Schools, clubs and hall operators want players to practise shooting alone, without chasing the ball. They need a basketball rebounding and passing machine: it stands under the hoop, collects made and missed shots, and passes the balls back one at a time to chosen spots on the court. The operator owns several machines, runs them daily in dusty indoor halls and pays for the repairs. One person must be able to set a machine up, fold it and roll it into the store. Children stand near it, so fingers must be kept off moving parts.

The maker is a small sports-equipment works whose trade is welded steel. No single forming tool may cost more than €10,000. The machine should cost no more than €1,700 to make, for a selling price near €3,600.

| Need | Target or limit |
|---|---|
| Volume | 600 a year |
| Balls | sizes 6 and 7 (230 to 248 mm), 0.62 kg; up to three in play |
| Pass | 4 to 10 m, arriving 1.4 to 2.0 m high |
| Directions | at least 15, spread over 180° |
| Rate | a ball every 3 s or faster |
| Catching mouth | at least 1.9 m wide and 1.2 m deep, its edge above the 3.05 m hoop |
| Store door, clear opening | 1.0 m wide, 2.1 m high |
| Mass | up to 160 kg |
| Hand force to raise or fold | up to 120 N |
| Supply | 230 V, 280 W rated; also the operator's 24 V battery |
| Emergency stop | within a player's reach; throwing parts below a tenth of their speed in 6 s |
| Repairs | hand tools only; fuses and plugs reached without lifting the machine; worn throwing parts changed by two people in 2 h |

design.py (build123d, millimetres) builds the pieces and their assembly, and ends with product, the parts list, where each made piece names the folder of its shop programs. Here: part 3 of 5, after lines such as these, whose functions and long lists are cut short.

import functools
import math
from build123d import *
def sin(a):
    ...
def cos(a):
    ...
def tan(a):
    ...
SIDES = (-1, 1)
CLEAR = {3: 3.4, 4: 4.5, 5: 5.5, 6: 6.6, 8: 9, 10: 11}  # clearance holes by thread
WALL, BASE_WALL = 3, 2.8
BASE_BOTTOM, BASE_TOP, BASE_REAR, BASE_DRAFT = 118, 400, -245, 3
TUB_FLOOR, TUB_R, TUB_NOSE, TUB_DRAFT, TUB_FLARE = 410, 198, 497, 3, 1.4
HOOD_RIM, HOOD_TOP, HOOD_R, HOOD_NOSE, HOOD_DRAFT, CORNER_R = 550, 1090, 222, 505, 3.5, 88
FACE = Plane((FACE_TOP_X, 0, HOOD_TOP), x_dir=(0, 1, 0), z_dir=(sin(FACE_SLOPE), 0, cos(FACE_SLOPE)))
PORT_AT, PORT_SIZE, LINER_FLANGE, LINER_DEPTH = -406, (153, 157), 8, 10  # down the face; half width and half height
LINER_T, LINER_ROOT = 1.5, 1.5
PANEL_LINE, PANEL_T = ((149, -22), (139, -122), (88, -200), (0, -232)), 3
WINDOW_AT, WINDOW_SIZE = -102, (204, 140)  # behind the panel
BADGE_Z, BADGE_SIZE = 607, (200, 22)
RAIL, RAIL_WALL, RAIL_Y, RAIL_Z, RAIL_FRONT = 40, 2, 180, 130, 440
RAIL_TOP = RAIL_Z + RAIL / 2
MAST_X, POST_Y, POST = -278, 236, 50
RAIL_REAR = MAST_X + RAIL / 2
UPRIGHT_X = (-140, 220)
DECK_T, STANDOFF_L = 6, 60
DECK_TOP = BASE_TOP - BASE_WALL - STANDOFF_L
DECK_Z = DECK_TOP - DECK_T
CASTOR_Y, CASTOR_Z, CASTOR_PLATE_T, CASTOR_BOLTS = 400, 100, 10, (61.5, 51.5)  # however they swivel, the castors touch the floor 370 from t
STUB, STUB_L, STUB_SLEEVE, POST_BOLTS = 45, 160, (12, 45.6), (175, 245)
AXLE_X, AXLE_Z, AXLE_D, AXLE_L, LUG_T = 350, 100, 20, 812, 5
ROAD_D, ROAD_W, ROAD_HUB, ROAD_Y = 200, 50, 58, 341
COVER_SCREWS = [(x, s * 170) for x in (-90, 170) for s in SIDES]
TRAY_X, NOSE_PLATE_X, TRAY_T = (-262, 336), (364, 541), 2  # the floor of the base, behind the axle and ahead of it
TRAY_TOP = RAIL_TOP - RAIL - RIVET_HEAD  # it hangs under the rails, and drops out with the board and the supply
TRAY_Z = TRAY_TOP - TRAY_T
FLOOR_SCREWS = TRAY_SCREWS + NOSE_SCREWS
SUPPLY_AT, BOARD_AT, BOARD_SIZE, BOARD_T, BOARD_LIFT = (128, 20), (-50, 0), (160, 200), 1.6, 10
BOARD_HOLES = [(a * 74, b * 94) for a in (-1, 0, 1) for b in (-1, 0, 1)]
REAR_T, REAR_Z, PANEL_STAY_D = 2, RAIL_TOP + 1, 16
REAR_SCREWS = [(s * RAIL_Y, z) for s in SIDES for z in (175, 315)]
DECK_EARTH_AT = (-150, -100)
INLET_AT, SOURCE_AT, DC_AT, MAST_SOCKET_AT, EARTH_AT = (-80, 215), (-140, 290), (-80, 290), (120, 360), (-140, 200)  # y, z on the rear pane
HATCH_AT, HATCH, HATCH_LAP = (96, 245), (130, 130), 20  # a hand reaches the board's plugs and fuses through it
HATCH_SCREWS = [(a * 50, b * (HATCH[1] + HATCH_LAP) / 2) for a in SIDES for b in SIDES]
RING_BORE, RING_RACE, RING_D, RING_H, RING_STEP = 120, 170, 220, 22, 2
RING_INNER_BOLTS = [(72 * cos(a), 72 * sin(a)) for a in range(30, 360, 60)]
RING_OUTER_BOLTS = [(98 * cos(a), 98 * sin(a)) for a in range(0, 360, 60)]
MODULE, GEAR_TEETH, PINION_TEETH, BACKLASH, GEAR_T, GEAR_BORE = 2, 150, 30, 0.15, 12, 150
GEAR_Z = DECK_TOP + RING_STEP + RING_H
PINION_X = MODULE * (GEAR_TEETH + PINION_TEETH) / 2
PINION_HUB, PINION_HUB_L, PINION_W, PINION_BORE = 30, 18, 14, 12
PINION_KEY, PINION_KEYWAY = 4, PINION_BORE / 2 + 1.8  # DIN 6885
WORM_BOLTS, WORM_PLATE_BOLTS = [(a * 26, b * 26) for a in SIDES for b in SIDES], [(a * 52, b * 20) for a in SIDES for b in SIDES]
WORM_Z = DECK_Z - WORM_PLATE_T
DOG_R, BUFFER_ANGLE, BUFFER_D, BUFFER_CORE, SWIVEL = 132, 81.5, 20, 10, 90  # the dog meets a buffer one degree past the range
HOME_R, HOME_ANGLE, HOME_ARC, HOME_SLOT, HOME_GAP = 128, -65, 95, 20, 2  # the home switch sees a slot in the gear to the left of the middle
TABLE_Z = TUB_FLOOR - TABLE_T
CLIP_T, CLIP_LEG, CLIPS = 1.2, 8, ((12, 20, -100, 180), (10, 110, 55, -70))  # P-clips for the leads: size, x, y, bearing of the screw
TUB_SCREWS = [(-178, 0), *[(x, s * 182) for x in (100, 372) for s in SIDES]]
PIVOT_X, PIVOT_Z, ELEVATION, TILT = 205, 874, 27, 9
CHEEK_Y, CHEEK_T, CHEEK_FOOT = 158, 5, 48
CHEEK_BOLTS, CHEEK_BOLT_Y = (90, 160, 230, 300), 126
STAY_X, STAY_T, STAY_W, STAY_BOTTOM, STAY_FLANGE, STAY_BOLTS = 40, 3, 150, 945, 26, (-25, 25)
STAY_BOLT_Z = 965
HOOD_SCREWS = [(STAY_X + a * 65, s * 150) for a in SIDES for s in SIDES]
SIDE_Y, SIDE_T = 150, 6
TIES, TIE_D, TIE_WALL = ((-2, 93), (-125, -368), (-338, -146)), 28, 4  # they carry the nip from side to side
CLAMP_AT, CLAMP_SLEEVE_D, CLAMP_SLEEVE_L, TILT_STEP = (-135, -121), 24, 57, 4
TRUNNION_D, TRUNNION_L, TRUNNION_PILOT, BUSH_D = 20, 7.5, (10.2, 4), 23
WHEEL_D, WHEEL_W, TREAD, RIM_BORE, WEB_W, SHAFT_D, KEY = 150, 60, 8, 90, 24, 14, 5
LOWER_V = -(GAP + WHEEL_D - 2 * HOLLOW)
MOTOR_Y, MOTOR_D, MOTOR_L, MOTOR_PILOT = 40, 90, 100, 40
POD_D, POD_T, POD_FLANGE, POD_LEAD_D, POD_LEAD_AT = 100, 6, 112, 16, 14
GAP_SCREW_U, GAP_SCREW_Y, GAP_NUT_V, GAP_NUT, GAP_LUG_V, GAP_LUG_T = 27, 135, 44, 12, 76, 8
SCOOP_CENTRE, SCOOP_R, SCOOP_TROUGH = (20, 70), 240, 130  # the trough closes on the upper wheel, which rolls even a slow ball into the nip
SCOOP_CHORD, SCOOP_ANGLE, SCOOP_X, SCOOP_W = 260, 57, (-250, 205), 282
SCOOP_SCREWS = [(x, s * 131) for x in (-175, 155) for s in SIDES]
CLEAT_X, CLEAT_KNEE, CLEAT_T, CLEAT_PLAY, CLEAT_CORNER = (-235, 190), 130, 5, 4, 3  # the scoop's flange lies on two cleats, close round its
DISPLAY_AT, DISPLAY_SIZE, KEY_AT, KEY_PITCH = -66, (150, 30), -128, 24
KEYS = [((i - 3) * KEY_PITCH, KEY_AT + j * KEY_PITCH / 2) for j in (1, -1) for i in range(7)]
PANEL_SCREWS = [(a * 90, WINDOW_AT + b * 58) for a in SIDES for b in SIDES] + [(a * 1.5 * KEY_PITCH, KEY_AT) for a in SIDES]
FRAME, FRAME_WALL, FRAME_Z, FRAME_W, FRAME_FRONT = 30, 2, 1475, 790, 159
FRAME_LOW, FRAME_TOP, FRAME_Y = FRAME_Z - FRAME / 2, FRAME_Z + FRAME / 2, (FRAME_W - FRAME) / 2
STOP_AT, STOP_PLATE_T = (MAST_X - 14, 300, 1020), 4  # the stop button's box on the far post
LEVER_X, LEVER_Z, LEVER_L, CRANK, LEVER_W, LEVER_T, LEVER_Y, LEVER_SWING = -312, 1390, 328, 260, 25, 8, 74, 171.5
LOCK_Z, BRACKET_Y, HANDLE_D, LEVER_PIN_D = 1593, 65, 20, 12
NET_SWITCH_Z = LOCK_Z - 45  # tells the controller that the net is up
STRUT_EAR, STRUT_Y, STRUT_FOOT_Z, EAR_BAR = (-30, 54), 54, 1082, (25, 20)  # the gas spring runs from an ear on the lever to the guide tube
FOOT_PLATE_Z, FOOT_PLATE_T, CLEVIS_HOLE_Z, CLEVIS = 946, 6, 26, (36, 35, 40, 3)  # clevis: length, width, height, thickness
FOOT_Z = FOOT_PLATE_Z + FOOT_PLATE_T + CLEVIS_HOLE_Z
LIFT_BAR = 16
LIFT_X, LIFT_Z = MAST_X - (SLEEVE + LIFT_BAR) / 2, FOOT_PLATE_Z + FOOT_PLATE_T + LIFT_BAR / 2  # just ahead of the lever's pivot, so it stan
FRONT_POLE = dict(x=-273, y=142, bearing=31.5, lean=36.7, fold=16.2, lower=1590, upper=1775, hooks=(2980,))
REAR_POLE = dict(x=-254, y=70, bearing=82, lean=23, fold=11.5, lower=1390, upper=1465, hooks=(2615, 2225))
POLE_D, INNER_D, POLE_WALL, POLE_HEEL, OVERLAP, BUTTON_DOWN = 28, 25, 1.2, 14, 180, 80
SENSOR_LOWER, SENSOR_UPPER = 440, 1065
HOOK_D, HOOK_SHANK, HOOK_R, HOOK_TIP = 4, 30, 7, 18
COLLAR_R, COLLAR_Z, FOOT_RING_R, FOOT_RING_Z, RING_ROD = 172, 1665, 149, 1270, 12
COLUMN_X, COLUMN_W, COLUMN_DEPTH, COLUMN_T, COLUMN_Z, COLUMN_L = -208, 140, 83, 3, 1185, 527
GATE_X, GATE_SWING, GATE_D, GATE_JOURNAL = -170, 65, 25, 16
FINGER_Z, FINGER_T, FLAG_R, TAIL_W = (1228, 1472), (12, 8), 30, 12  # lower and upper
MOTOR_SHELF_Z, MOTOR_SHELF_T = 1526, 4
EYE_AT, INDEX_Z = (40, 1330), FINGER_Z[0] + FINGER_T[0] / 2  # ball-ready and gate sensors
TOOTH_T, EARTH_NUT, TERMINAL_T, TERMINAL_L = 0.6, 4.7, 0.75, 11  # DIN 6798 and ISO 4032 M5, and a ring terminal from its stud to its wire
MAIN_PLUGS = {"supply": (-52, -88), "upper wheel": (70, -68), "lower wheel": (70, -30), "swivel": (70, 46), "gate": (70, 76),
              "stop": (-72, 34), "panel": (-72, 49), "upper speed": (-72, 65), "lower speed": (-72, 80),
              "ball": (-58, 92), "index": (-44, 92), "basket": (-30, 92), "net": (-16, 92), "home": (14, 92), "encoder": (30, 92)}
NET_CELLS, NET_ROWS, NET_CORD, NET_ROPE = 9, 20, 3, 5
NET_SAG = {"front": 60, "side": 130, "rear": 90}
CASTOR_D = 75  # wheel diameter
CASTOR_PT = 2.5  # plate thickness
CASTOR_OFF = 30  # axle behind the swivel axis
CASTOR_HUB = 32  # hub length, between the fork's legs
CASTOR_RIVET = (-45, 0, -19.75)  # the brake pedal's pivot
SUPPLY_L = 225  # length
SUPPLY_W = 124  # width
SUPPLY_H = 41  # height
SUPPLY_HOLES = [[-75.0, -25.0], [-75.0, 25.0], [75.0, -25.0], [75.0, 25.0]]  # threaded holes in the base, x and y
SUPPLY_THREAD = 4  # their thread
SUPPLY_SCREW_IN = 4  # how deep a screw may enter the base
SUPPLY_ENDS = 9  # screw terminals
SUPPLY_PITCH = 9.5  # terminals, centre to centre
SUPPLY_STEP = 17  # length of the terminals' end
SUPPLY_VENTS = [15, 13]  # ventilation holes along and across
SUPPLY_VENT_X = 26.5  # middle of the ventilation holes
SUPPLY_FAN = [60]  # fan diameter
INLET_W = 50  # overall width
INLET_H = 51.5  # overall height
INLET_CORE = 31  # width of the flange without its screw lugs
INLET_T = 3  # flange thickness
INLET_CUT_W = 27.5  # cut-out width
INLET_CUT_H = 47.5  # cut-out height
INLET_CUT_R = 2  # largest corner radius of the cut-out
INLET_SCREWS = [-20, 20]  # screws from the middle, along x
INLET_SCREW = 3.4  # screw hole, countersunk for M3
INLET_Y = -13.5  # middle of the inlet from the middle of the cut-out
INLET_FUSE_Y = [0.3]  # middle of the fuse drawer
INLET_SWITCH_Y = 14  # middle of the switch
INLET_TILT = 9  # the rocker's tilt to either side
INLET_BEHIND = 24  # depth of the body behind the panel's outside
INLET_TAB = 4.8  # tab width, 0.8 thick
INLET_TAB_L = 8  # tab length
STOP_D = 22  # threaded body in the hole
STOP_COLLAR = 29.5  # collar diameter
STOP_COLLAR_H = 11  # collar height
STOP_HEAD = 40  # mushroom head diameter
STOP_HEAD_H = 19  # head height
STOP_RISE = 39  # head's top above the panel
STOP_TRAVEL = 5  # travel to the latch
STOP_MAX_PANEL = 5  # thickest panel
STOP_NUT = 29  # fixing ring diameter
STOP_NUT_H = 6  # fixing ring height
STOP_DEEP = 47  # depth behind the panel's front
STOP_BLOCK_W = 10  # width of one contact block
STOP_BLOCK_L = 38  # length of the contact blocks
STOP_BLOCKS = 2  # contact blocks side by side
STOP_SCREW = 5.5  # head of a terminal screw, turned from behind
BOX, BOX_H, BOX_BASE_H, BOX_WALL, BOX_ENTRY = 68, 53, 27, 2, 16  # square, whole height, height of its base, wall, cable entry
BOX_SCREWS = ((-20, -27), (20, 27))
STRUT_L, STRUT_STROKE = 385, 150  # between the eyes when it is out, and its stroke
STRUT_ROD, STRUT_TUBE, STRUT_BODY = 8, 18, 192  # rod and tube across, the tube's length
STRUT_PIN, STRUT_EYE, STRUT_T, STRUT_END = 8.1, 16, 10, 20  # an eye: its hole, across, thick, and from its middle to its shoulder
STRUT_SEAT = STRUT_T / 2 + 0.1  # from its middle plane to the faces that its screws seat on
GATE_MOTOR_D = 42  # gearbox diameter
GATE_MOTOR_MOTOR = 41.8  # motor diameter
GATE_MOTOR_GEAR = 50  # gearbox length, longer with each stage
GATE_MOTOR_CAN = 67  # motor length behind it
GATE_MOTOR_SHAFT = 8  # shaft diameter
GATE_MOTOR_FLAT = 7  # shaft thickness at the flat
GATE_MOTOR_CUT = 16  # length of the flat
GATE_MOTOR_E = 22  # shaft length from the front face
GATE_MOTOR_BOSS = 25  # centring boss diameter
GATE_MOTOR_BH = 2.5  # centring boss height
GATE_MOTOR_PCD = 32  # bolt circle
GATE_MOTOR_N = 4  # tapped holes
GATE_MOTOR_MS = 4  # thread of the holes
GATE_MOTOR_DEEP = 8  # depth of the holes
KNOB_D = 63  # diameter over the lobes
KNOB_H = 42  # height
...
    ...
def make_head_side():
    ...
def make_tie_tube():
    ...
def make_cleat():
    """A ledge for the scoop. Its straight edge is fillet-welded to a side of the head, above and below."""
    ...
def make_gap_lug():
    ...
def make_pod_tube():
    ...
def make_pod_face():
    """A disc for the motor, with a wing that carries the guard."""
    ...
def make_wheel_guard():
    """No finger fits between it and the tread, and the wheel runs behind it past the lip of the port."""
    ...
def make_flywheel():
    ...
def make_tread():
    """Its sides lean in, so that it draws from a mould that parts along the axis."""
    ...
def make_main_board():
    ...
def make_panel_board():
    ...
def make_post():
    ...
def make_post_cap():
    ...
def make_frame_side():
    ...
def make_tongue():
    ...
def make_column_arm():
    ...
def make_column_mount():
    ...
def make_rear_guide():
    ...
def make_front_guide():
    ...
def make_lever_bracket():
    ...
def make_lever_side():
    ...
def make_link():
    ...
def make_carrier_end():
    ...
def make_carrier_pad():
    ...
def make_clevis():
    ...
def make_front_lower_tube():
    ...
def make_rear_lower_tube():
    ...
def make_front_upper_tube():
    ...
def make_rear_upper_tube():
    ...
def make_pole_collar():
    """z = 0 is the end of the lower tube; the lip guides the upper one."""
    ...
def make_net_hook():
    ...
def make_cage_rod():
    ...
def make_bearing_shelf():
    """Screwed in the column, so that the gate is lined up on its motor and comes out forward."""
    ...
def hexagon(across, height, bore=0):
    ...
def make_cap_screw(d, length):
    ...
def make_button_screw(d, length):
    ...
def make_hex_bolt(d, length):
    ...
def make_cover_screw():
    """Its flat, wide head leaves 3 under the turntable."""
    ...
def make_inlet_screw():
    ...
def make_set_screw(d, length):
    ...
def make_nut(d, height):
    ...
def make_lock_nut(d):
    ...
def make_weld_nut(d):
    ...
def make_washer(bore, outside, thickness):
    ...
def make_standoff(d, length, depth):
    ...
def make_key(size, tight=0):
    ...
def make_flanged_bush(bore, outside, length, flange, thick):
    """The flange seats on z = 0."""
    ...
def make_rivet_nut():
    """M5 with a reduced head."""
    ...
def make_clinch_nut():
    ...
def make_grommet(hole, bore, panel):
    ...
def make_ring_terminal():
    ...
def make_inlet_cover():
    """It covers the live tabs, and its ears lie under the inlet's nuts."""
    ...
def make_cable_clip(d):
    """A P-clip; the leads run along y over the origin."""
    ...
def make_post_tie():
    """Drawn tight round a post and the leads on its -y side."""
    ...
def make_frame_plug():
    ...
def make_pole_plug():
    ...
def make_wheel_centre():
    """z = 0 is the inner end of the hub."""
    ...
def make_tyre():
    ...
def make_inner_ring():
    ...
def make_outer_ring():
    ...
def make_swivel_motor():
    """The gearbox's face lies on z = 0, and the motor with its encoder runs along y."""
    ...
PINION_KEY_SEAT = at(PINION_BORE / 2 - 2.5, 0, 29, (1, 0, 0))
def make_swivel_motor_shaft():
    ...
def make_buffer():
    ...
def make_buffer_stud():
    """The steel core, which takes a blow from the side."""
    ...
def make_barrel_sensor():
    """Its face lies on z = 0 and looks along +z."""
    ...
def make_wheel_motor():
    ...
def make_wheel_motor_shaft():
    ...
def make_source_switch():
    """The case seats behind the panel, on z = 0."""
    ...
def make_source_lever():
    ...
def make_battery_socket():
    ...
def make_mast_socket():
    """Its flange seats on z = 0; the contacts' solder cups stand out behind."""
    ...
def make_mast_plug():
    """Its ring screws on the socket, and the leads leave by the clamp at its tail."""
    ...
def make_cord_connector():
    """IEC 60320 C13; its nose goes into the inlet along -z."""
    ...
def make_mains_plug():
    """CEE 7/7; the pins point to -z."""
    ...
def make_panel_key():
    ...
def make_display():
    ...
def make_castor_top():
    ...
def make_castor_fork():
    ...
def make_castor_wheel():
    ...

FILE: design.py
def make_castor_pedal():
    x, _, z = CASTOR_RIVET
    tip = -CASTOR_OFF - CASTOR_D / 2 - 22.7
    with BuildPart() as pedal:
        with BuildSketch(Plane.XZ):
            with Locations((x, z)):
                Circle(4)
            with Locations((x - 0.18 * CASTOR_D, z - 2)):
                Circle(1.3)
            make_hull()
        extrude(amount=CASTOR_HUB / 2 - 0.4, both=True)
        with BuildSketch(Plane.XZ):  # tread plate for the foot
            with Locations((x - 0.18 * CASTOR_D, z - 2), (tip, z - 0.1 * CASTOR_D)):
                Circle(1.3)
            make_hull()
        extrude(amount=CASTOR_HUB / 2 - 0.4, both=True)
        with Locations(Location((x, 0, z), (90, 0, 0))):
            Cylinder(2.6, 2 * CASTOR_HUB, mode=Mode.SUBTRACT)
    return pedal.part


def make_power_supply():
    edge = SUPPLY_L / 2 - SUPPLY_STEP  # the cover ends here, the terminals begin
    side = -SUPPLY_W / 2 + 3 + SUPPLY_ENDS * SUPPLY_PITCH / 2  # middle of the terminals
    with BuildPart() as supply:
        with Locations((-SUPPLY_STEP / 2, 0, 0)):
            Box(SUPPLY_L - SUPPLY_STEP, SUPPLY_W, SUPPLY_H, align=LOW)
        Box(SUPPLY_L, SUPPLY_W, 1.5, align=LOW)
        with Locations((edge + SUPPLY_STEP / 2 - 1, side, 0)):
            Box(SUPPLY_STEP - 2, SUPPLY_ENDS * SUPPLY_PITCH + 1.5, SUPPLY_H - 13, align=LOW)
        with Locations(*[(edge + SUPPLY_STEP / 2 - 1, side + (k - SUPPLY_ENDS / 2) * SUPPLY_PITCH, 0) for k in range(SUPPLY_ENDS + 1)]):
            Box(SUPPLY_STEP - 2, 1.5, SUPPLY_H - 5, align=LOW)
        with Locations(*[(edge + SUPPLY_STEP / 2, side + (k + 0.5 - SUPPLY_ENDS / 2) * SUPPLY_PITCH, SUPPLY_H - 13) for k in range(SUPPLY_ENDS)]):
            Cylinder(SUPPLY_PITCH * 0.35, 2.5, align=LOW)  # terminal screws
        with Locations(*[(edge + SUPPLY_STEP / 2, side + (k + 0.5 - SUPPLY_ENDS / 2) * SUPPLY_PITCH, SUPPLY_H - 10.5) for k in range(SUPPLY_ENDS)]):
            Box(SUPPLY_PITCH * 0.6, 1, 1.6, mode=Mode.SUBTRACT)
        with Locations(Location((edge, SUPPLY_W / 2 - 5, SUPPLY_H / 2), (0, 90, 0))):
            Cylinder(2.5, 4, align=LOW)  # trims the output voltage
        with Locations((SUPPLY_VENT_X, 0, SUPPLY_H)):
            with GridLocations(8, 8, *SUPPLY_VENTS):
                Cylinder(2.5, 2, mode=Mode.SUBTRACT)
        for fan in SUPPLY_FAN:
            with BuildSketch(Plane.XY.offset(SUPPLY_H)):
                with Locations((-SUPPLY_L / 2 + fan / 2 + 8, 0)):
                    for r in (1, 0.78, 0.56):
                        Circle(r * fan / 2)
                        Circle(r * fan / 2 - 4, mode=Mode.SUBTRACT)
                    Rectangle(fan, 3, mode=Mode.SUBTRACT)
                    Rectangle(3, fan, mode=Mode.SUBTRACT)
            extrude(amount=-1, mode=Mode.SUBTRACT)
        with Locations(*[(x, y, 0) for x, y in SUPPLY_HOLES]):
            Cylinder(SUPPLY_THREAD / 2, SUPPLY_SCREW_IN, align=LOW, mode=Mode.SUBTRACT)
    return supply.part


def make_terminal_cover():
    edge = SUPPLY_L / 2 - SUPPLY_STEP
    with BuildPart() as cover:
        with Locations((edge + 0.3, -SUPPLY_W / 2 + 3 + SUPPLY_ENDS * SUPPLY_PITCH / 2, SUPPLY_H - 0.5)):
            Box(SUPPLY_STEP - 0.3, SUPPLY_ENDS * SUPPLY_PITCH + 1.5, 1.2, align=(Align.MIN, Align.CENTER, Align.MAX))
        with Locations((SUPPLY_L / 2, -SUPPLY_W / 2 + 3 + SUPPLY_ENDS * SUPPLY_PITCH / 2, SUPPLY_H - 0.5)):
            Box(1.2, SUPPLY_ENDS * SUPPLY_PITCH + 1.5, 7, align=(Align.MAX, Align.CENTER, Align.MAX))
    return cover.part


def make_mains_inlet():
    floor = INLET_T - 16.5  # the pins stand on it
    with BuildPart() as inlet:
        with BuildSketch():
            RectangleRounded(INLET_CORE, INLET_H, 2)
            for x in INLET_SCREWS:
                with Locations((x, 0)):
                    Circle(INLET_W / 2 - abs(x))
            make_hull()
        extrude(amount=INLET_T)
        with BuildSketch():
            RectangleRounded(INLET_CUT_W - 0.4, INLET_CUT_H - 0.4, INLET_CUT_R + 0.3)
        extrude(amount=-INLET_BEHIND)
        with BuildSketch(Plane.XY.offset(INLET_T)):
            with Locations((0, INLET_Y)):
                Polygon((-12.3, -8.3), (12.3, -8.3), (12.3, 3.3), (7.3, 8.3), (-7.3, 8.3), (-12.3, 3.3), align=None)
        extrude(amount=-16.5, mode=Mode.SUBTRACT)
        with Locations((-7, INLET_Y - 2, floor - 0.5), (7, INLET_Y - 2, floor - 0.5), (0, INLET_Y + 2, floor - 0.5)):
            Box(2, 4, 15.5, align=LOW)
        with Locations((-7, INLET_Y - 2, -INLET_BEHIND), (7, INLET_Y - 2, -INLET_BEHIND), (0, INLET_Y + 2, -INLET_BEHIND), *[(x, INLET_SWITCH_Y + y, -INLET_BEHIND) for x in (-4, 4) for y in (-3.5, 3.5)]):
            Box(0.8, INLET_TAB, 2 * INLET_TAB_L)
        with Locations((0, INLET_SWITCH_Y, INLET_T)):
            Box(19.2, 13, 18, mode=Mode.SUBTRACT)  # the rocker's well
        for x in INLET_SCREWS:
            with Locations((x, 0, INLET_T)):
                CounterSinkHole(INLET_SCREW / 2, 3.2)
        for y in INLET_FUSE_Y:
            with BuildSketch(Plane.XY.offset(INLET_T)):
                with Locations((0, y)):
                    Rectangle(24, 8)
                    Rectangle(23, 7, mode=Mode.SUBTRACT)
                with Locations((0, y - 3)):
                    Rectangle(7, 2)  # notch to pull the drawer out
            extrude(amount=-1.5, mode=Mode.SUBTRACT)
    return inlet.part


def make_mains_rocker():
    with BuildPart() as rocker:
        with BuildSketch(Plane.XZ):
            Polygon((-8.8, 3.2), (0, 1.8), (8.8, 3.2), (8.2, -3), (-8.2, -3), align=None)
        extrude(amount=6.3, both=True)
    return rocker.part.moved(Location((0, INLET_SWITCH_Y, INLET_T - 1), (0, -INLET_TILT, 0)))


def make_stop_button_body():
    with BuildPart() as body:
        Cylinder(STOP_COLLAR / 2, STOP_COLLAR_H, align=LOW)
        fillet(body.edges().group_by(Axis.Z)[-1], 1.2)
        Cylinder(STOP_D / 2, STOP_MAX_PANEL + STOP_NUT_H + 2, rotation=(180, 0, 0), align=LOW)
        with Locations((0, 0, STOP_COLLAR_H)):
            Cylinder(0.41 * STOP_D + 0.15, 2 * STOP_TRAVEL + 2, mode=Mode.SUBTRACT)  # the head's stem slides here
    return body.part


def make_stop_button_head():
    with BuildPart() as head:
        with Locations((0, 0, STOP_RISE - STOP_HEAD_H / 2)):
            Cylinder(STOP_HEAD / 2, STOP_HEAD_H)
        fillet(head.edges().group_by(Axis.Z)[-1], 0.5 * STOP_HEAD_H)
        fillet(head.edges().group_by(Axis.Z)[0], 1.5)
        with Locations((0, 0, STOP_COLLAR_H - 0.8)):
            Cylinder(0.41 * STOP_D, STOP_RISE - STOP_COLLAR_H - 2, align=LOW)
        with BuildSketch(Plane.XY.offset(STOP_RISE)):  # arrows that show the way to turn
            for a in (0, 120, 240):
                SlotArc(CenterArc((0, 0), 0.19 * STOP_HEAD, a, 60), 0.035 * STOP_HEAD)
                with Locations(Location((0.19 * STOP_HEAD * math.cos(math.radians(a)), 0.19 * STOP_HEAD * math.sin(math.radians(a)), 0), (0, 0, a + 30))):
                    RegularPolygon(0.07 * STOP_HEAD, 3)
        extrude(amount=-0.7, mode=Mode.SUBTRACT)
    return head.part


def make_stop_button_nut():
    with BuildPart() as nut:
        with Locations((0, 0, -BOX_WALL - STOP_NUT_H / 2)):
            Cylinder(STOP_NUT / 2, STOP_NUT_H)
            with PolarLocations(STOP_NUT / 2, 12):
                Cylinder(0.05 * STOP_NUT, STOP_NUT_H, mode=Mode.SUBTRACT)
            Cylinder(STOP_D / 2, STOP_NUT_H, mode=Mode.SUBTRACT)
    return nut.part


def make_stop_button_contacts():
    top = -STOP_MAX_PANEL - STOP_NUT_H - 2
    with BuildPart() as contacts:
        with Locations((0, 0, top - 3)):
            Box(STOP_COLLAR, STOP_COLLAR, 6)  # coupling on the body's end
        fillet(contacts.edges().filter_by(Axis.Z), 2)
        with Locations((0, 0, (top - 6 - STOP_DEEP) / 2)):
            with GridLocations(STOP_BLOCK_W, 0, STOP_BLOCKS, 1):
                Box(STOP_BLOCK_W - 0.3, STOP_BLOCK_L, STOP_DEEP + top - 6)
        with GridLocations(STOP_BLOCK_W, STOP_BLOCK_L, STOP_BLOCKS, 2):
            with Locations((0, 0, 8 - STOP_DEEP)):
                Box(4.5, 12, 4.5, mode=Mode.SUBTRACT)  # the wire goes in at the block's end
        with GridLocations(STOP_BLOCK_W, STOP_BLOCK_L - 10, STOP_BLOCKS, 2):
            with Locations((0, 0, -STOP_DEEP)):
                Cylinder(STOP_SCREW / 2 + 0.5, 6, mode=Mode.SUBTRACT)
            with Locations((0, 0, 2.2 - STOP_DEEP)):
                Cylinder(STOP_SCREW / 2, 2.4)  # terminal screw, sunk
            with Locations((0, 0, 1 - STOP_DEEP)):
                Box(STOP_SCREW, 1, 1.6, mode=Mode.SUBTRACT)
    return contacts.part


def box_shell(height):
    """Half of the stop button's box: its floor lies on z = 0."""
    with BuildPart() as shell:
        with BuildSketch():
            RectangleRounded(BOX, BOX, 5)
        extrude(amount=height)
        with BuildSketch(Plane.XY.offset(BOX_WALL)):
            RectangleRounded(BOX - 2 * BOX_WALL, BOX - 2 * BOX_WALL, 3)
        extrude(amount=height, mode=Mode.SUBTRACT)
    return shell.part


def make_stop_box():
    with BuildPart() as base:
        add(box_shell(BOX_BASE_H))
        extrude(holes(BOX_SCREWS, CLEAR[4]), BOX_WALL, mode=Mode.SUBTRACT)
        with Locations(at(0, 0, BOX_BASE_H / 2, (0, -1, 0))):
            Cylinder(BOX_ENTRY / 2, BOX, align=LOW, mode=Mode.SUBTRACT)
    return base.part


def make_stop_box_lid():
    with BuildPart() as lid:
        add(box_shell(BOX_H - BOX_BASE_H))
        fillet(lid.faces().sort_by(Axis.Z)[0].edges(), 2)
        Cylinder(22.3 / 2, 2 * BOX_WALL, mode=Mode.SUBTRACT)  # IEC 60947-5-1, 22 mm
        with GridLocations(BOX - 13, BOX - 13, 2, 2):
            Cylinder(3, 3, mode=Mode.SUBTRACT)  # its sunk screws
    return lid.part


def strut_eye():
    """A flat eye whose neck points along +x."""
    with BuildPart() as eye:
        Cylinder(STRUT_EYE / 2, STRUT_T)
        Box(STRUT_END - 3, 0.8 * STRUT_EYE, STRUT_T, align=(Align.MIN, Align.CENTER, Align.CENTER))
        with Locations(at(STRUT_END - 3, 0, 0, (1, 0, 0))):
            Cylinder(0.45 * STRUT_EYE, 3, align=LOW)
        Cylinder(STRUT_PIN / 2, STRUT_T, mode=Mode.SUBTRACT)
    return eye.part


def make_gas_spring_tube():
    with BuildPart() as tube:
        with Locations(at(STRUT_END, 0, 0, (1, 0, 0))):
            Cylinder(STRUT_TUBE / 2, STRUT_BODY, align=LOW)
        fillet(tube.edges().filter_by(GeomType.CIRCLE), 1.5)
        with Locations(at(STRUT_END + 6, 0, 0, (1, 0, 0))):
            Cylinder(STRUT_ROD / 2 + 0.1, STRUT_BODY, align=LOW, mode=Mode.SUBTRACT)
        add(strut_eye())
    return tube.part


def make_gas_spring_rod():
    with BuildPart() as rod:
        with Locations(at(STRUT_END, 0, 0, (1, 0, 0))):
            Cylinder(STRUT_ROD / 2, STRUT_L - 2 * STRUT_END - 8 - STRUT_STROKE, align=LOW)
        add(strut_eye())
    return rod.part


def make_gate_gearbox():
    with BuildPart() as box:
        with Locations((0, 0, -GATE_MOTOR_GEAR / 2)):
            Cylinder(GATE_MOTOR_D / 2, GATE_MOTOR_GEAR)
        chamfer(box.edges(), 0.4)
        with BuildSketch(Plane.XY.offset(-GATE_MOTOR_DEEP - 1), Plane.XY.offset(2 - GATE_MOTOR_GEAR)):
            Circle(GATE_MOTOR_D / 2)
            Circle(GATE_MOTOR_D / 2 - 0.4, mode=Mode.SUBTRACT)
        extrude(amount=0.5, mode=Mode.SUBTRACT)  # joints of front cover, ring gear and motor flange
        with Locations((0, 0, GATE_MOTOR_BH / 2)):
            Cylinder(GATE_MOTOR_BOSS / 2, GATE_MOTOR_BH)
        with PolarLocations(GATE_MOTOR_PCD / 2, GATE_MOTOR_N, 45):
            Cylinder(GATE_MOTOR_MS / 2, 2 * GATE_MOTOR_DEEP, mode=Mode.SUBTRACT)
        Cylinder(GATE_MOTOR_SHAFT / 2 + 0.1, 2 * GATE_MOTOR_DEEP, mode=Mode.SUBTRACT)
    return box.part


def make_gate_motor():
    end = -GATE_MOTOR_GEAR - GATE_MOTOR_CAN
    with BuildPart() as motor:
        with Locations((0, 0, end + GATE_MOTOR_CAN / 2)):
            Cylinder(GATE_MOTOR_MOTOR / 2, GATE_MOTOR_CAN)
        fillet(motor.edges().group_by(Axis.Z)[0], GATE_MOTOR_MOTOR * 0.03)
        with Locations((0, 0, end + GATE_MOTOR_CAN * 0.45)):
            Cylinder(GATE_MOTOR_MOTOR / 2 + 0.08, GATE_MOTOR_CAN * 0.6)  # flux ring rolled round the can
        with Locations((0, 0, end - 1)):
            Cylinder(GATE_MOTOR_MOTOR * 0.16, 2)  # rear bearing
        with Locations((GATE_MOTOR_MOTOR * 0.33, 0, end - 2.5), (-GATE_MOTOR_MOTOR * 0.33, 0, end - 2.5)):
            Box(0.5, GATE_MOTOR_MOTOR * 0.09, 7)  # terminals
    return motor.part

def make_gate_motor_shaft():
    with BuildPart() as shaft:
        with Locations((0, 0, (GATE_MOTOR_E - GATE_MOTOR_DEEP) / 2)):
            Cylinder(GATE_MOTOR_SHAFT / 2, GATE_MOTOR_E + GATE_MOTOR_DEEP)
        chamfer(shaft.edges().group_by(Axis.Z)[-1], 0.4)
        with Locations((GATE_MOTOR_FLAT, 0, GATE_MOTOR_E - GATE_MOTOR_CUT / 2)):
            Box(GATE_MOTOR_SHAFT, GATE_MOTOR_SHAFT, GATE_MOTOR_CUT, mode=Mode.SUBTRACT)  # the flat
    return shaft.part


def make_tilt_knob():
    with BuildPart() as knob:
        with BuildSketch(Plane.XY.offset(KNOB_HUB_H)) as star:
            Circle(KNOB_D / 2)
            with PolarLocations(KNOB_D * 0.56, 7):
                Circle(KNOB_D * 0.15, mode=Mode.SUBTRACT)
            fillet(star.vertices(), KNOB_D * 0.06)
        extrude(amount=KNOB_H - KNOB_HUB_H)
        with Locations((0, 0, KNOB_H - KNOB_D * 0.9)):
            Sphere(KNOB_D * 0.9, mode=Mode.INTERSECT)  # domed top
        fillet(knob.faces().sort_by(Axis.Z)[-1].edges(), KNOB_D * 0.03)
        Cylinder(KNOB_HUB / 2, KNOB_HUB_H, align=LOW)
        Cylinder(KNOB_THREAD / 2, KNOB_STUD, align=HIGH)
        chamfer(knob.edges().sort_by(Axis.Z)[0], KNOB_PITCH * 0.6)
    return knob.part


SNAP_SEAT = math.sqrt((INNER_D - 2 * POLE_WALL) ** 2 - SNAP_W ** 2) / 2 - 0.05  # the leaf's edges bear on the bore


def make_snap_spring():
    z, flat = SNAP_SEAT - SNAP_T / 2, SNAP_D / 2 + 3
    with BuildPart() as clip:
        with BuildSketch(Plane.XZ):
            with BuildLine():
                FilletPolyline((flat, z), (-flat, z), (flat - SNAP_L, 2.4), (flat - SNAP_L, -2.4), (-flat, -z), (flat, -z), radius=1.8)
            trace(line_width=SNAP_T)
        extrude(amount=SNAP_W / 2, both=True)
        Cylinder(SNAP_D / 2 + 0.05, INNER_D, align=LOW, mode=Mode.SUBTRACT)
    return clip.part


def make_snap_button():
    with BuildPart() as button:
        with Locations((0, 0, SNAP_SEAT - 2)):
            Cylinder(SNAP_D / 2, INNER_D / 2 + SNAP_STAND - SNAP_SEAT + 2, align=LOW)
        fillet(button.edges().sort_by(Axis.Z)[-1], 0.25 * SNAP_D)
    return button.part


def make_shoulder_screw(d, length):
    """ISO 7379; the shoulder stands on z = 0 and the thread points down."""
    major, reach, head, high = SHOULDER_SCREW[d]
    r, neck, top = major / 2, 0.39 * major, length + high
    with BuildPart() as screw:
        add(turned(((0, -reach), (r - 0.6, -reach), (r, 0.6 - reach), (r, -SHOULDER_NECK), (neck, -SHOULDER_NECK), (neck, 0), (d / 2 - 0.25, 0), (d / 2, 0.25),
                    (d / 2, length), (head / 2, length), (head / 2, top - 0.6), (head / 2 - 0.6, top), (0, top))))
        add(Pos(0, 0, top - 0.6 * high) * hexagon(d / 2, high), mode=Mode.SUBTRACT)
    return screw.part


def make_lock_body():
    with BuildPart() as body:
        Cylinder(LOCK_D / 2, LOCK_THREAD, align=HIGH)
        chamfer(body.edges().group_by(Axis.Z)[0], 0.6 * LOCK_PITCH)
        with BuildSketch():
            RegularPolygon(LOCK_AF / 2, 6, major_radius=False)
        extrude(amount=LOCK_HEX)
        Cylinder(LOCK_PIN / 2 + 0.03, 4 * LOCK_THREAD, mode=Mode.SUBTRACT)
    return body.part


def make_lock_plunger():
    low, r = LOCK_HEX + 0.3, LOCK_KNOB / 2  # the knob's underside
    with BuildPart() as plunger:
        with Locations((0, 0, -LOCK_THREAD - LOCK_TRAVEL)):
            Cylinder(LOCK_PIN / 2, LOCK_THREAD + LOCK_TRAVEL + low + 1, align=LOW)
        chamfer(plunger.edges().group_by(Axis.Z)[0], 0.08 * LOCK_PIN)
        with BuildSketch(Plane.XZ):
            with BuildLine():
                neck = Spline((0.62 * r, low), (0.94 * r, low + 0.55 * LOCK_KNOBH), tangents=((-0.1, 1), (1, 0.9)))
                rim = ThreePointArc(neck @ 1, (r, low + 0.65 * LOCK_KNOBH), (0.93 * r, low + 0.76 * LOCK_KNOBH))
                crown = Spline(rim @ 1, (0, low + LOCK_KNOBH), tangents=((-0.6, 0.5), (-1, 0)))
                Polyline(crown @ 1, (0, low), neck @ 0)
            make_face()
        revolve(axis=Axis.Z)
    return plunger.part


def axle_cap_helper(r, h):
    """A solid dome: a short straight rim below, a ball's cap above."""
    rise = 0.65 * AXLE_CAP_H
    ball = (r * r + rise * rise) / (2 * rise)
    with BuildPart() as dome:
        with Locations((0, 0, h / 2)):
            Cylinder(r, h)
        with Locations((0, 0, h - ball)):
            Sphere(ball, mode=Mode.INTERSECT)
    return dome.part


def make_cap_washer():
    edge, rise = AXLE_CAP_D / 2 - AXLE_CAP_T, 0.07 * AXLE_CAP_D
    with BuildPart() as washer:
        with Locations((0, 0, rise / 2 + AXLE_CAP_SPRING)):
            Cone(edge, AXLE_D / 2, rise)  # dished, so that its teeth bite when pulled
        with Locations((0, 0, AXLE_CAP_SPRING / 2)):
            Cylinder(edge, AXLE_CAP_SPRING)
        with Locations((0, 0, rise / 2)):
            Cone(edge - 0.3, AXLE_D / 2 - 0.3, rise, mode=Mode.SUBTRACT)
        Cylinder(AXLE_D / 2 - 0.04, 4 * rise + 4, mode=Mode.SUBTRACT)
        with PolarLocations(AXLE_D / 2 + AXLE_CAP_D * 0.03, AXLE_CAP_TEETH):
            Box(AXLE_CAP_D * 0.12, AXLE_D * 0.1 + 0.4, 4 * rise + 4, mode=Mode.SUBTRACT)  # slots between the teeth
    return washer.part


def make_axle_cap():
    with BuildPart() as cap:
        add(axle_cap_helper(AXLE_CAP_D / 2, AXLE_CAP_H))
        add(axle_cap_helper(AXLE_CAP_D / 2 - AXLE_CAP_T, AXLE_CAP_H - AXLE_CAP_T), mode=Mode.SUBTRACT)
    return cap.part


# ---------------------------------------------------------------- places

UP, DOWN, FORE, AFT, LEFT, RIGHT = (0, 0, 1), (0, 0, -1), (1, 0, 0), (-1, 0, 0), (0, 1, 0), (0, -1, 0)
FLIP = Rot(180, 0, 0)
PODS = (HEAD * at(0, -MOTOR_Y, 0, LEFT), HEAD * at(0, MOTOR_Y, LOWER_V, RIGHT))  # z = 0 is the motor's face
SCOOP = HEAD * at(SCOOP_CENTRE[0], 0, SCOOP_CENTRE[1], (-sin(SCOOP_ANGLE), 0, -cos(SCOOP_ANGLE)), (-cos(SCOOP_ANGLE), 0, sin(SCOOP_ANGLE))) * Pos(0, 0, SCOOP_CHORD)
GAP_AXIS = HEAD * Pos(GAP_SCREW_U, GAP_SCREW_Y, GAP_LUG_V + GAP_LUG_T)  # z = 0 is under the gap screw's head
HOME = Pos(*polar(HOME_R, HOME_ANGLE), 0)
PINION = Pos(PINION_X, 0, 0) * Rot(0, 0, 180 / PINION_TEETH)
SUPPLY = Pos(*SUPPLY_AT, TRAY_TOP) * Rot(0, 0, -90)
MAIN_BOARD = Pos(*BOARD_AT, TRAY_TOP + BOARD_LIFT)
CLIP_PLACES = [Pos(x, y, TUB_FLOOR) * Rot(0, 0, way) for _, x, y, way in CLIPS]
PANEL = FACE.location
GATE_MOTOR = at(GATE_X, 0, MOTOR_SHELF_Z + MOTOR_SHELF_T, DOWN)
CASTORS = [Pos(MAST_X, s * CASTOR_Y, CASTOR_Z) for s in SIDES]
LOCK = at(LEVER_X, -BRACKET_Y, LOCK_Z, LEFT)
NET_SWITCH = at(LEVER_X, LEVER_Y - 2, NET_SWITCH_Z, LEFT)
STRUT_TOP, STRUT_FOOT = Vector(LEVER_X + STRUT_EAR[0], STRUT_Y, LEVER_Z + STRUT_EAR[1]), Vector(MAST_X - (FRAME + LIFT_BAR) / 2, STRUT_Y, STRUT_FOOT_Z)
STRUT_ENDS = (at(*STRUT_TOP, RIGHT, STRUT_FOOT - STRUT_TOP), at(*STRUT_FOOT, LEFT, STRUT_TOP - STRUT_FOOT))  # z is toward the screw's head
STRUT_FOLD = (STRUT_FOOT - STRUT_TOP).length - math.hypot(STRUT_FOOT.X - LEVER_X, STRUT_FOOT_Z - LEVER_Z) + math.hypot(*STRUT_EAR)  # it is shortest just before the net is down
STOP_BOX = at(*STOP_AT, FORE, LEFT)
STOP_BUTTON = STOP_BOX * Pos(0, 0, BOX_H)
TILT_KNOB = HEAD * at(CLAMP_AT[0], CHEEK_Y + CHEEK_T + CLAMP_SLEEVE_L, CLAMP_AT[1], LEFT)
LINK_PINS = [(s, x, z) for s in SIDES for x, z in ((LIFT_X, LIFT_Z), (LEVER_X, LEVER_Z + CRANK))]
INDEX_X, EYE_X = GATE_X - FLAG_R - 2, COLUMN_X + 14  # the faces of the two sensors in the column
MAINS_PLUG = at(-1500, 160, 19.75, FORE)
EARTHS = (at(BASE_REAR + REAR_T, *EARTH_AT, FORE, LEFT), at(*DECK_EARTH_AT, DECK_Z, DOWN, AFT))  # z = 0 is the bare spot under the serrated washer
EARTH_RINGS = [place * Pos(0, 0, TOOTH_T + EARTH_NUT + k * TERMINAL_T) * Rot(0, 0, 180 * k) for place in EARTHS for k in (0, 1)]


def rear(place, depth=0):
    """On the rear panel, with z outward."""
    return at(BASE_REAR + depth, *place, AFT, RIGHT)


def foot(pole, s):
    return Pos(pole["x"], s * pole["y"], FOOT_Z) * Rot(0, 0, s * pole["bearing"])


def along(pole, s, distance=0):
    """Up a pole from its pivot, with x toward the outside of the net."""
    return foot(pole, s) * Rot(0, pole["lean"], 0) * Pos(0, 0, distance)


POLES = [(pole, s) for pole in (FRONT_POLE, REAR_POLE) for s in SIDES]
POLE_NAMES = ("front right", "front left", "rear right", "rear left", "sensor")
MOUTHS = [along(pole, s, pole["lower"] - POLE_HEEL) for pole, s in POLES] + [Pos(MAST_X, 0, FRAME_TOP + SENSOR_LOWER) * Rot(0, 0, 90)]  # the top ends of the lower tubes
SNAPS = [mouth * at(0, 0, -BUTTON_DOWN, AFT) for mouth in MOUTHS]
HOOKS = [along(pole, s, hook) * Pos(-(INNER_D + HOOK_D) / 2, 0, 0) for pole, s in POLES for hook in pole["hooks"]]
SENSOR_HEAD = Pos(MAST_X, 0, FRAME_TOP + SENSOR_LOWER + SENSOR_UPPER - OVERLAP)


def point(place, x=0, y=0, z=0):
    return [round(v, 3) for v in (place * Pos(x, y, z)).position]


def heading(place, way=UP):
    return [round(v, 6) for v in (place * Pos(*way)).position - place.position]


# ---------------------------------------------------------------- cables and net

def cable(d, finish, *stretches):
    """Each stretch is a body, then the points at which the cable is fast to it."""
    return {"d": d, "finish": finish, "through": [[body, [round(v, 1) for v in p]] for body, *points in stretches for p in points]}


def main_plug(name, rise=8):
    return point(MAIN_BOARD, *MAIN_PLUGS[name], BOARD_T + rise)


def supply_terminal(k, out=0):
    """0 to 2 are L, N and earth, 3 to 5 minus, 6 to 8 plus."""
    return point(SUPPLY, SUPPLY_L / 2 - 5.5 + out, (k + 0.5) * SUPPLY_PITCH + 3 - SUPPLY_W / 2, SUPPLY_H - 11)


def net():
    """Four panels of diamond mesh, from the hooks down to the collar, with a rope along each edge."""
    eyes = [Vector(point(hook, -2 * HOOK_R - HOOK_D, 0, 0)) for hook in HOOKS]
    collar = lambda a: Vector(*polar(COLLAR_R, a), COLLAR_Z + RING_ROD / 2 + 1)
    mix = lambda a, b, t: a + (b - a) * t
    straight = lambda top, a: lambda t: mix(top, collar(a), t)
    kinked = lambda top, knee, a: lambda t: mix(top + (knee - top) * 0.02, knee, t / 0.2) if t < 0.2 else mix(knee, collar(a), (t - 0.2) / 0.8)
    panels = (("front", -45, straight(eyes[0], -45), straight(eyes[1], 45), 0, 1), ("side", 45, straight(eyes[1], 45), kinked(eyes[4], eyes[5], 135), 1, 3),
              ("rear", 135, straight(eyes[5], 135), straight(eyes[3], 225), 3, 2), ("side", 225, kinked(eyes[2], eyes[3], 225), straight(eyes[0], 315), 2, 0))
    cords = []
    for kind, start, first, second, *poles in panels:
        def knot(s, t):
            place = mix(first(t), second(t), s) + (collar(start + 90 * s) - mix(first(1), second(1), s)) * t - Vector(0, 0, NET_SAG[kind] * 4 * s * (1 - s) * (1 - t))
            return ("frame" if t > 0.6 else f"{POLE_NAMES[poles[s > 0.5]]} tip", place)
        cords.append(cable(NET_ROPE, "white nylon", *[knot(i / NET_CELLS, 0) for i in range(NET_CELLS + 1)]))
        cords.append(cable(NET_ROPE, "white nylon", *[knot(0, t) for t in (0, 0.2, 0.22, 1)]))
        for way in SIDES:
            for i in range(-NET_ROWS // 2, NET_CELLS + NET_ROWS // 2):
                knots = [((i + way * j / 2) / NET_CELLS, j / NET_ROWS) for j in range(0, NET_ROWS + 1, 2)]
                knots = [(s, t) for s, t in knots if 0 <= s <= 1]
                if len(knots) > 1:
                    cords.append(cable(NET_CORD, "white nylon", *[knot(s, t) for s, t in knots]))
    return cords


# ---------------------------------------------------------------- words for the product

def each(name, count):
    return [f"{name}-{n + 1}" for n in range(count)]


def one(*names):
    return [f"{name}-1" for name in names]


def made(name, material, finish):
    return {name: {"folder": name.lower().replace(" ", "_"), "material": material, "finish": finish}}


def bought(name, what, material, finish, grams, *threads, **more):
    return {name: {"bought": what, "material": material, "finish": finish, "grams": grams, **({"threads": list(threads)} if threads else {}), **more}}


def thread(male, d, pitch, start, end, x=0, y=0):
    return {"male": male, "d": d, "pitch": pitch, "from": [x, y, start], "to": [x, y, end]}


def put(copies, way=None, travel=0):
    return {"put": copies, "from": list(way), "travel": travel} if way else {"put": copies}


def by_path(copies, *moves):
    """Each move is a way and a distance, from the copy's place outward."""
    return {"put": copies, "path": [[round(v * distance, 3) for v in way] for way, distance in moves]}


def from_both_sides(name, travel, count=1):
    copies = each(name, 2 * count)
    return [put(copies[:count], RIGHT, travel), put(copies[count:], LEFT, travel)]


def group(name, *steps):
    return {"group": name, "steps": list(steps)}


def hinge(name, on, place, axis, **more):
    return {"name": name, "type": "hinge", "on": on, "moves": name, "at": list(place), "axis": list(axis), **more}


def slide(name, on, place, axis, travel, **more):
    return {**hinge(name, on, place, axis, **more), "type": "slide", "range": travel}


def joined(how, firsts, *seconds):
    """Each of the firsts to all of the seconds."""
    return [[a, b, how] for a in firsts for b in seconds]


def paired(how, firsts, seconds):
    return [[a, b, how] for a, b in zip(firsts, seconds)]


if __name__ == "__main__":
    side_rail, tube_upright, castor_plate, post_stub, axle_lug, axle_spacer = make_side_rail(), make_upright(), make_castor_plate(), make_post_stub(), make_axle_lug(), make_axle_spacer()
    stub_sleeve, wheel_centre, tyre, cap_washer, axle_cap = make_stub_sleeve(), make_wheel_centre(), make_tyre(), make_cap_washer(), make_axle_cap()
    castor_top, castor_fork, castor_wheel, castor_pedal = make_castor_top(), make_castor_fork(), make_castor_wheel(), make_castor_pedal()
    buffer, buffer_stud, pillar, sensor, fine_nut = make_buffer(), make_buffer_stud(), make_pillar(), make_barrel_sensor(), make_nut(12, 6)
    hood_stay, trunnion, trunnion_bush, panel_key = make_hood_stay(), make_trunnion(), make_flanged_bush(TRUNNION_D, BUSH_D, CHEEK_T + 1.5, 30, 1.5), make_panel_key()
    head_side, tie_tube, cleat, pod_tube, pod_face, slide_bush = make_head_side(), make_tie_tube(), make_cleat(), make_pod_tube(), make_pod_face(), make_slide_bush()
    wheel_motor, wheel_shaft, key, flywheel, tread, end_washer = make_wheel_motor(), make_wheel_motor_shaft(), make_key(KEY), make_flywheel(), make_tread(), make_washer(6.4, 25, 1.5)
    post, post_cap, frame_side, tongue, frame_plug = make_post(), make_post_cap(), make_frame_side(), make_tongue(), make_frame_plug()
    rear_guide, front_guide, lever_bracket, lever_side, link = make_rear_guide(), make_front_guide(), make_lever_bracket(), make_lever_side(), make_link()
    pin_screw, shoulder_screw, pole_bolt, shim = make_set_screw(4, 10), make_shoulder_screw(10, 10), make_shoulder_screw(8, CLEVIS[1] + 0.2), make_washer(10, 16, 1)
    carrier_cap, carrier_pad, clevis, pole_collar = make_carrier_end(), make_carrier_pad(), make_clevis(), make_pole_collar()
    snap_spring, snap_button, net_hook, pole_plug = make_snap_spring(), make_snap_button(), make_net_hook(), make_pole_plug()
    front_lower, rear_lower, front_upper, rear_upper = make_front_lower_tube(), make_rear_lower_tube(), make_front_upper_tube(), make_rear_upper_tube()
    column_arm, column_mount = make_column_arm(), make_column_mount()
    cage_rod, bearing_shelf, gate_bush = make_cage_rod(), make_bearing_shelf(), make_flanged_bush(GATE_JOURNAL, GATE_JOURNAL + 2, 12, 24, 1)
    cover_standoff, board_standoff, inlet_screw = make_standoff(6, STANDOFF_L, 14), make_standoff(3, BOARD_LIFT, 5), make_inlet_screw()
    rivet_nut, clinch_nut, cover_screw, pod_grommet = make_rivet_nut(), make_clinch_nut(), make_cover_screw(), make_grommet(POD_LEAD_D, 11, 3)
    panel_stay, earth_nut, ring_terminal, post_tie = make_panel_stay(), make_nut(5, EARTH_NUT), make_ring_terminal(), make_post_tie()
    trunnion_nut, crank_nut, gate_screw, tooth_washer = make_weld_nut(8), make_nut(8, 4), make_set_screw(4, 5), make_washer(5.3, 10, TOOTH_T)
    wheel_guard, spring_screw = make_wheel_guard(), make_shoulder_screw(8, 2 * STRUT_SEAT)
    cap, button, bolt, lock_nut = functools.cache(make_cap_screw), functools.cache(make_button_screw), functools.cache(make_hex_bolt), functools.cache(make_lock_nut)

    assembly = Compound(children=[
        *[at(RAIL_REAR, s * RAIL_Y, RAIL_Z, FORE) * side_rail for s in SIDES],  # Side rail
        at(MAST_X, -RAIL_Y - RAIL / 2, RAIL_Z, LEFT) * make_rear_member(),  # Rear member-1
        at(RAIL_FRONT - RAIL / 2, RAIL / 2 - RAIL_Y, RAIL_Z, LEFT) * make_front_member(),  # Front member-1
        *[Pos(x, s * RAIL_Y, RAIL_TOP) * tube_upright for x in UPRIGHT_X for s in SIDES],  # Upright
        Pos(0, 0, DECK_Z) * make_deck(),  # Deck-1
        *[at(BASE_REAR + REAR_T, y, z, FORE) * panel_stay for y, z in REAR_SCREWS],  # Panel stay
        *[place * Rot(0, 0, turn) * castor_plate for place, turn in zip(CASTORS, (180, 0))],  # Castor plate
        *[Pos(MAST_X, s * POST_Y, CASTOR_Z + CASTOR_PLATE_T) * post_stub for s in SIDES],  # Post stub
        *[at(MAST_X, s * POST_Y - STUB_SLEEVE[1] / 2, z, LEFT) * stub_sleeve for s in SIDES for z in POST_BOLTS],  # Stub sleeve
        Pos(MAST_X, 0, RAIL_TOP) * make_guide_socket(),  # Guide socket-1
        *[Pos(AXLE_X, 0, AXLE_Z) * upright(y) * axle_lug for y in (-RAIL_Y - RAIL / 2, RAIL_Y + RAIL / 2 + LUG_T)],  # Axle lug
        at(AXLE_X, -AXLE_L / 2, AXLE_Z, LEFT) * make_axle(),  # Axle-1
        *[at(AXLE_X, s * (RAIL_Y + RAIL / 2 + LUG_T), AXLE_Z, (0, s, 0)) * axle_spacer for s in SIDES],  # Axle spacer
        *[at(AXLE_X, s * ROAD_Y, AXLE_Z, (0, s, 0)) * wheel_centre for s in SIDES],  # Wheel centre
        *[at(AXLE_X, s * ROAD_Y, AXLE_Z, (0, s, 0)) * tyre for s in SIDES],  # Tyre
        *[at(AXLE_X, s * (ROAD_Y + ROAD_HUB + 0.3), AXLE_Z, (0, s, 0)) * cap_washer for s in SIDES],  # Cap washer
        *[at(AXLE_X, s * (ROAD_Y + ROAD_HUB + 0.3), AXLE_Z, (0, s, 0)) * axle_cap for s in SIDES],  # Axle cap
        *[place * castor_top for place in CASTORS],  # Castor top
        *[place * castor_fork for place in CASTORS],  # Castor fork
        *[place * castor_wheel for place in CASTORS],  # Castor wheel
        *[place * castor_pedal for place in CASTORS],  # Castor pedal
        *[place * Pos(0, 0, -CASTOR_PT) * hole * FLIP * bolt(8, 12) for place in CASTORS for hole in GridLocations(*CASTOR_BOLTS, 2, 2)],  # Castor bolt

        Pos(0, 0, DECK_TOP) * make_inner_ring(),  # Inner ring-1
        Pos(0, 0, DECK_TOP + RING_STEP) * make_outer_ring(),  # Outer ring-1
        *[Pos(x, y, DECK_Z) * FLIP * cap(8, 20) for x, y in RING_INNER_BOLTS],  # Ring screw
        Pos(PINION_X, 0, WORM_Z) * make_motor_plate(),  # Motor plate-1
        *[at(PINION_X + x, y, WORM_Z, DOWN) * cap(6, 12) for x, y in WORM_PLATE_BOLTS],  # Motor plate screw
        Pos(PINION_X, 0, WORM_Z) * make_swivel_motor(),  # Swivel motor-1
        PINION * Pos(0, 0, WORM_Z) * make_swivel_motor_shaft(),  # Swivel motor shaft-1
        PINION * Pos(0, 0, WORM_Z) * PINION_KEY_SEAT * make_key(PINION_KEY),  # Pinion key-1
        *[Pos(PINION_X + x, y, DECK_Z) * cap(5, 14) for x, y in WORM_BOLTS],  # Swivel motor screw
        PINION * Pos(0, 0, GEAR_Z - 1 - PINION_HUB_L) * make_pinion(),  # Pinion-1
        PINION * at(0, PINION_BORE / 2 - 0.01 + 8, GEAR_Z - 1 - PINION_HUB_L / 2, LEFT) * make_set_screw(5, 8),  # Pinion set screw-1
        *[Pos(*polar(DOG_R, s * BUFFER_ANGLE), DECK_TOP) * buffer for s in SIDES],  # Buffer
        *[Pos(*polar(DOG_R, s * BUFFER_ANGLE), DECK_TOP) * buffer_stud for s in SIDES],  # Buffer stud
        HOME * Pos(0, 0, GEAR_Z - HOME_GAP) * sensor,  # Home switch-1
        *[place * fine_nut for place in (HOME * at(0, 0, DECK_Z, DOWN), at(COLUMN_X, 0, INDEX_Z, AFT), at(COLUMN_X, *EYE_AT, AFT), rear(SOURCE_AT), at(LEVER_X, BRACKET_Y, NET_SWITCH_Z, RIGHT))],  # Fine nut
        Pos(0, 0, GEAR_Z) * make_swivel_gear(),  # Swivel gear-1
        at(-DOG_R, 0, GEAR_Z, DOWN) * make_stop_dog(),  # Stop dog-1
        at(-DOG_R, 0, GEAR_Z - 10, DOWN) * cap(8, 20),  # Dog screw-1
        *[Pos(x, y, GEAR_Z + GEAR_T) * pillar for x, y in RING_OUTER_BOLTS],  # Pillar
        Pos(0, 0, TABLE_Z) * make_turntable(),  # Turntable-1
        *[Pos(x, y, TUB_FLOOR) * cap(8, 16) for x, y in RING_OUTER_BOLTS],  # Turntable screw
        CLIP_PLACES[0] * make_cable_clip(CLIPS[0][0]),  # Wide clip-1
        CLIP_PLACES[1] * make_cable_clip(CLIPS[1][0]),  # Narrow clip-1
        *[place * Pos(d / 2 + CLIP_LEG, 0, 2 * CLIP_T) * button(4, 8) for place, (d, *_) in zip(CLIP_PLACES, CLIPS)],  # Clip screw

        *[at(x, y, RAIL_TOP - RAIL, DOWN) * rivet_nut for x, y in FLOOR_SCREWS],  # Rail nut
        Pos(0, 0, TRAY_Z) * make_tray(),  # Tray-1
        Pos(0, 0, TRAY_Z) * make_nose_plate(),  # Nose plate-1
        *[at(x, y, TRAY_Z, DOWN) * button(5, 16) for x, y in FLOOR_SCREWS],  # Tray screw
        SUPPLY * make_power_supply(),  # Power supply-1
        SUPPLY * make_terminal_cover(),  # Terminal cover-1
        *[SUPPLY * Pos(x, y, -TRAY_T) * FLIP * button(4, 5) for x, y in SUPPLY_HOLES],  # Supply screw
        MAIN_BOARD * make_main_board(),  # Main board-1
        *[MAIN_BOARD * Pos(x, y, -BOARD_LIFT) * board_standoff for x, y in BOARD_HOLES],  # Main standoff
        *[MAIN_BOARD * end * Pos(x, y, 0) * button(3, 6) for end in (Pos(0, 0, -BOARD_LIFT - TRAY_T) * FLIP, Pos(0, 0, BOARD_T)) for x, y in BOARD_HOLES],  # Main board screw
        at(BASE_REAR, 0, 0, FORE, LEFT) * make_rear_panel(),  # Rear panel-1
        *[rear(place) * button(5, 10) for place in REAR_SCREWS],  # Rear panel screw
        rear(INLET_AT) * make_mains_inlet(),  # Mains inlet-1
        rear(INLET_AT) * make_mains_rocker(),  # Mains rocker-1
        *[rear(INLET_AT) * Pos(x, 0, INLET_T) * inlet_screw for x in INLET_SCREWS],  # Inlet screw
        *[rear(INLET_AT, REAR_T + 1) * Pos(x, 0, 0) * FLIP * lock_nut(3) for x in INLET_SCREWS],  # Inlet nut
        rear(HATCH_AT) * make_hatch(),  # Hatch-1
        *[rear(HATCH_AT, REAR_T) * Pos(x, y, 0) * FLIP * clinch_nut for x, y in HATCH_SCREWS],  # Hatch nut
        *[rear(HATCH_AT) * Pos(x, y, REAR_T) * button(5, 8) for x, y in HATCH_SCREWS],  # Hatch screw
        rear(SOURCE_AT, REAR_T) * make_source_switch(),  # Source switch-1
        rear(SOURCE_AT, REAR_T) * make_source_lever(),  # Source switch lever-1
        rear(DC_AT) * make_battery_socket(),  # Battery socket-1
        rear(DC_AT, REAR_T) * FLIP * make_nut(16, 8),  # Socket nut-1
        rear(MAST_SOCKET_AT) * make_mast_socket(),  # Mast socket-1
        rear(MAST_SOCKET_AT, REAR_T) * FLIP * make_nut(20, 10),  # Mast socket nut-1
        rear(MAST_SOCKET_AT) * make_mast_plug(),  # Mast plug-1
        *[place * Pos(0, 0, -sheet) * FLIP * button(5, 20) for place, sheet in zip(EARTHS, (REAR_T, DECK_T))],  # Earth stud
        *[place * tooth_washer for place in EARTHS],  # Tooth washer
        *[place * Pos(0, 0, TOOTH_T) * earth_nut for place in EARTHS],  # Earth nut
        *[place * ring_terminal for place in EARTH_RINGS],  # Ring terminal
        *[place * Pos(0, 0, TOOTH_T + EARTH_NUT + 2 * TERMINAL_T) * lock_nut(5) for place in EARTHS],  # Earth lock nut
        rear(INLET_AT, REAR_T) * FLIP * make_inlet_cover(),  # Inlet cover-1
        rear(INLET_AT) * Pos(0, INLET_Y, INLET_T) * make_cord_connector(),  # Cord connector-1
        MAINS_PLUG * make_mains_plug(),  # Mains plug-1
        Pos(0, 0, 0) * make_base_cover(),  # Base cover-1
        *[Pos(x, y, DECK_TOP) * cover_standoff for x, y in COVER_SCREWS],  # Cover standoff
        *[Pos(x, y, DECK_Z) * FLIP * cap(6, 16) for x, y in COVER_SCREWS],  # Standoff screw
        *[Pos(x, y, BASE_TOP) * cover_screw for x, y in COVER_SCREWS],  # Cover screw

        Pos(0, 0, 0) * make_tub(),  # Tub-1
        *[Pos(x, y, TUB_FLOOR + WALL) * button(5, 8) for x, y in TUB_SCREWS],  # Tub screw
        Pos(0, 0, TUB_FLOOR) * upright(CHEEK_Y + CHEEK_T) * make_left_cheek(),  # Left cheek-1
        Pos(0, 0, TUB_FLOOR) * Rot(0, 0, 180) * upright(CHEEK_Y + CHEEK_T) * make_right_cheek(),  # Right cheek-1
        *[Pos(x, s * CHEEK_BOLT_Y, TUB_FLOOR + CHEEK_T) * cap(5, 10) for s in SIDES for x in CHEEK_BOLTS],  # Cheek screw
        *[at(PIVOT_X, s * CHEEK_Y, PIVOT_Z, (0, -s, 0)) * trunnion_bush for s in SIDES],  # Trunnion bush
        *[at(STAY_X, s * (CHEEK_Y + CHEEK_T + STAY_T), HOOD_TOP - WALL, (0, -s, 0), (-s, 0, 0)) * hood_stay for s in SIDES],  # Hood stay
        *[at(STAY_X + x, s * (CHEEK_Y + CHEEK_T + STAY_T), STAY_BOLT_Z, (0, s, 0)) * button(5, 8) for s in SIDES for x in STAY_BOLTS],  # Stay screw
        Pos(0, 0, 0) * make_hood(),  # Hood-1
        *[at(x, y, HOOD_TOP - WALL - STAY_T, DOWN) * clinch_nut for x, y in HOOD_SCREWS],  # Stay nut
        *[Pos(x, y, HOOD_TOP) * button(5, 10) for x, y in HOOD_SCREWS],  # Hood screw
        PANEL * Pos(0, PORT_AT, LINER_T) * FLIP * make_port_liner(),  # Port liner-1
        PANEL * make_panel(),  # Panel-1

        PANEL * Pos(0, WINDOW_AT, -BOARD_LIFT - BOARD_T) * make_panel_board(),  # Panel board-1
        *[PANEL * Pos(x, y, -BOARD_LIFT) * board_standoff for x, y in PANEL_SCREWS],  # Panel standoff
        *[PANEL * Pos(x, y, 0) * end * button(3, 6) for end in (Pos(0, 0, -BOARD_LIFT - BOARD_T) * FLIP, Pos(0, 0, PANEL_T)) for x, y in PANEL_SCREWS],  # Panel screw
        *[PANEL * Pos(x, y, -BOARD_LIFT) * panel_key for x, y in KEYS],  # Panel key
        PANEL * Pos(0, DISPLAY_AT, -BOARD_LIFT) * make_display(),  # Display-1
        at(HOOD_NOSE - (BADGE_Z - HOOD_RIM) * tan(HOOD_DRAFT), 0, BADGE_Z, (cos(HOOD_DRAFT), 0, sin(HOOD_DRAFT)), LEFT) * make_name_plate(),  # Name plate-1

        *[HEAD * upright(y) * head_side for y in (-SIDE_Y, SIDE_Y + SIDE_T)],  # Head side
        *[HEAD * at(u, -SIDE_Y, v, LEFT) * tie_tube for u, v in TIES],  # Tie tube
        *[SCOOP * Pos(0, 0, WALL) * side * cleat for side in (Pos(0, 0, CLEAT_T) * FLIP, Pos())],  # Cleat
        HEAD * Pos(GAP_SCREW_U, SIDE_Y, GAP_LUG_V) * Rot(0, 0, 180) * make_gap_lug(),  # Gap lug-1
        *[HEAD * at(0, s * SIDE_Y, 0, (0, -s, 0)) * trunnion_nut for s in SIDES],  # Trunnion nut
        HEAD * at(CLAMP_AT[0], SIDE_Y, CLAMP_AT[1], RIGHT) * make_weld_nut(10),  # Clamp nut-1
        SCOOP * make_scoop(),  # Scoop-1
        *[SCOOP * Pos(x, y, 0) * FLIP * button(5, 8) for x, y in SCOOP_SCREWS],  # Scoop screw
        *[at(PIVOT_X, s * (SIDE_Y + SIDE_T - TRUNNION_PILOT[1]), PIVOT_Z, (0, s, 0)) * trunnion for s in SIDES],  # Trunnion
        *[at(PIVOT_X, s * (SIDE_Y + SIDE_T + TRUNNION_L + 3), PIVOT_Z, (0, s, 0)) * button(8, 25) for s in SIDES],  # Trunnion screw
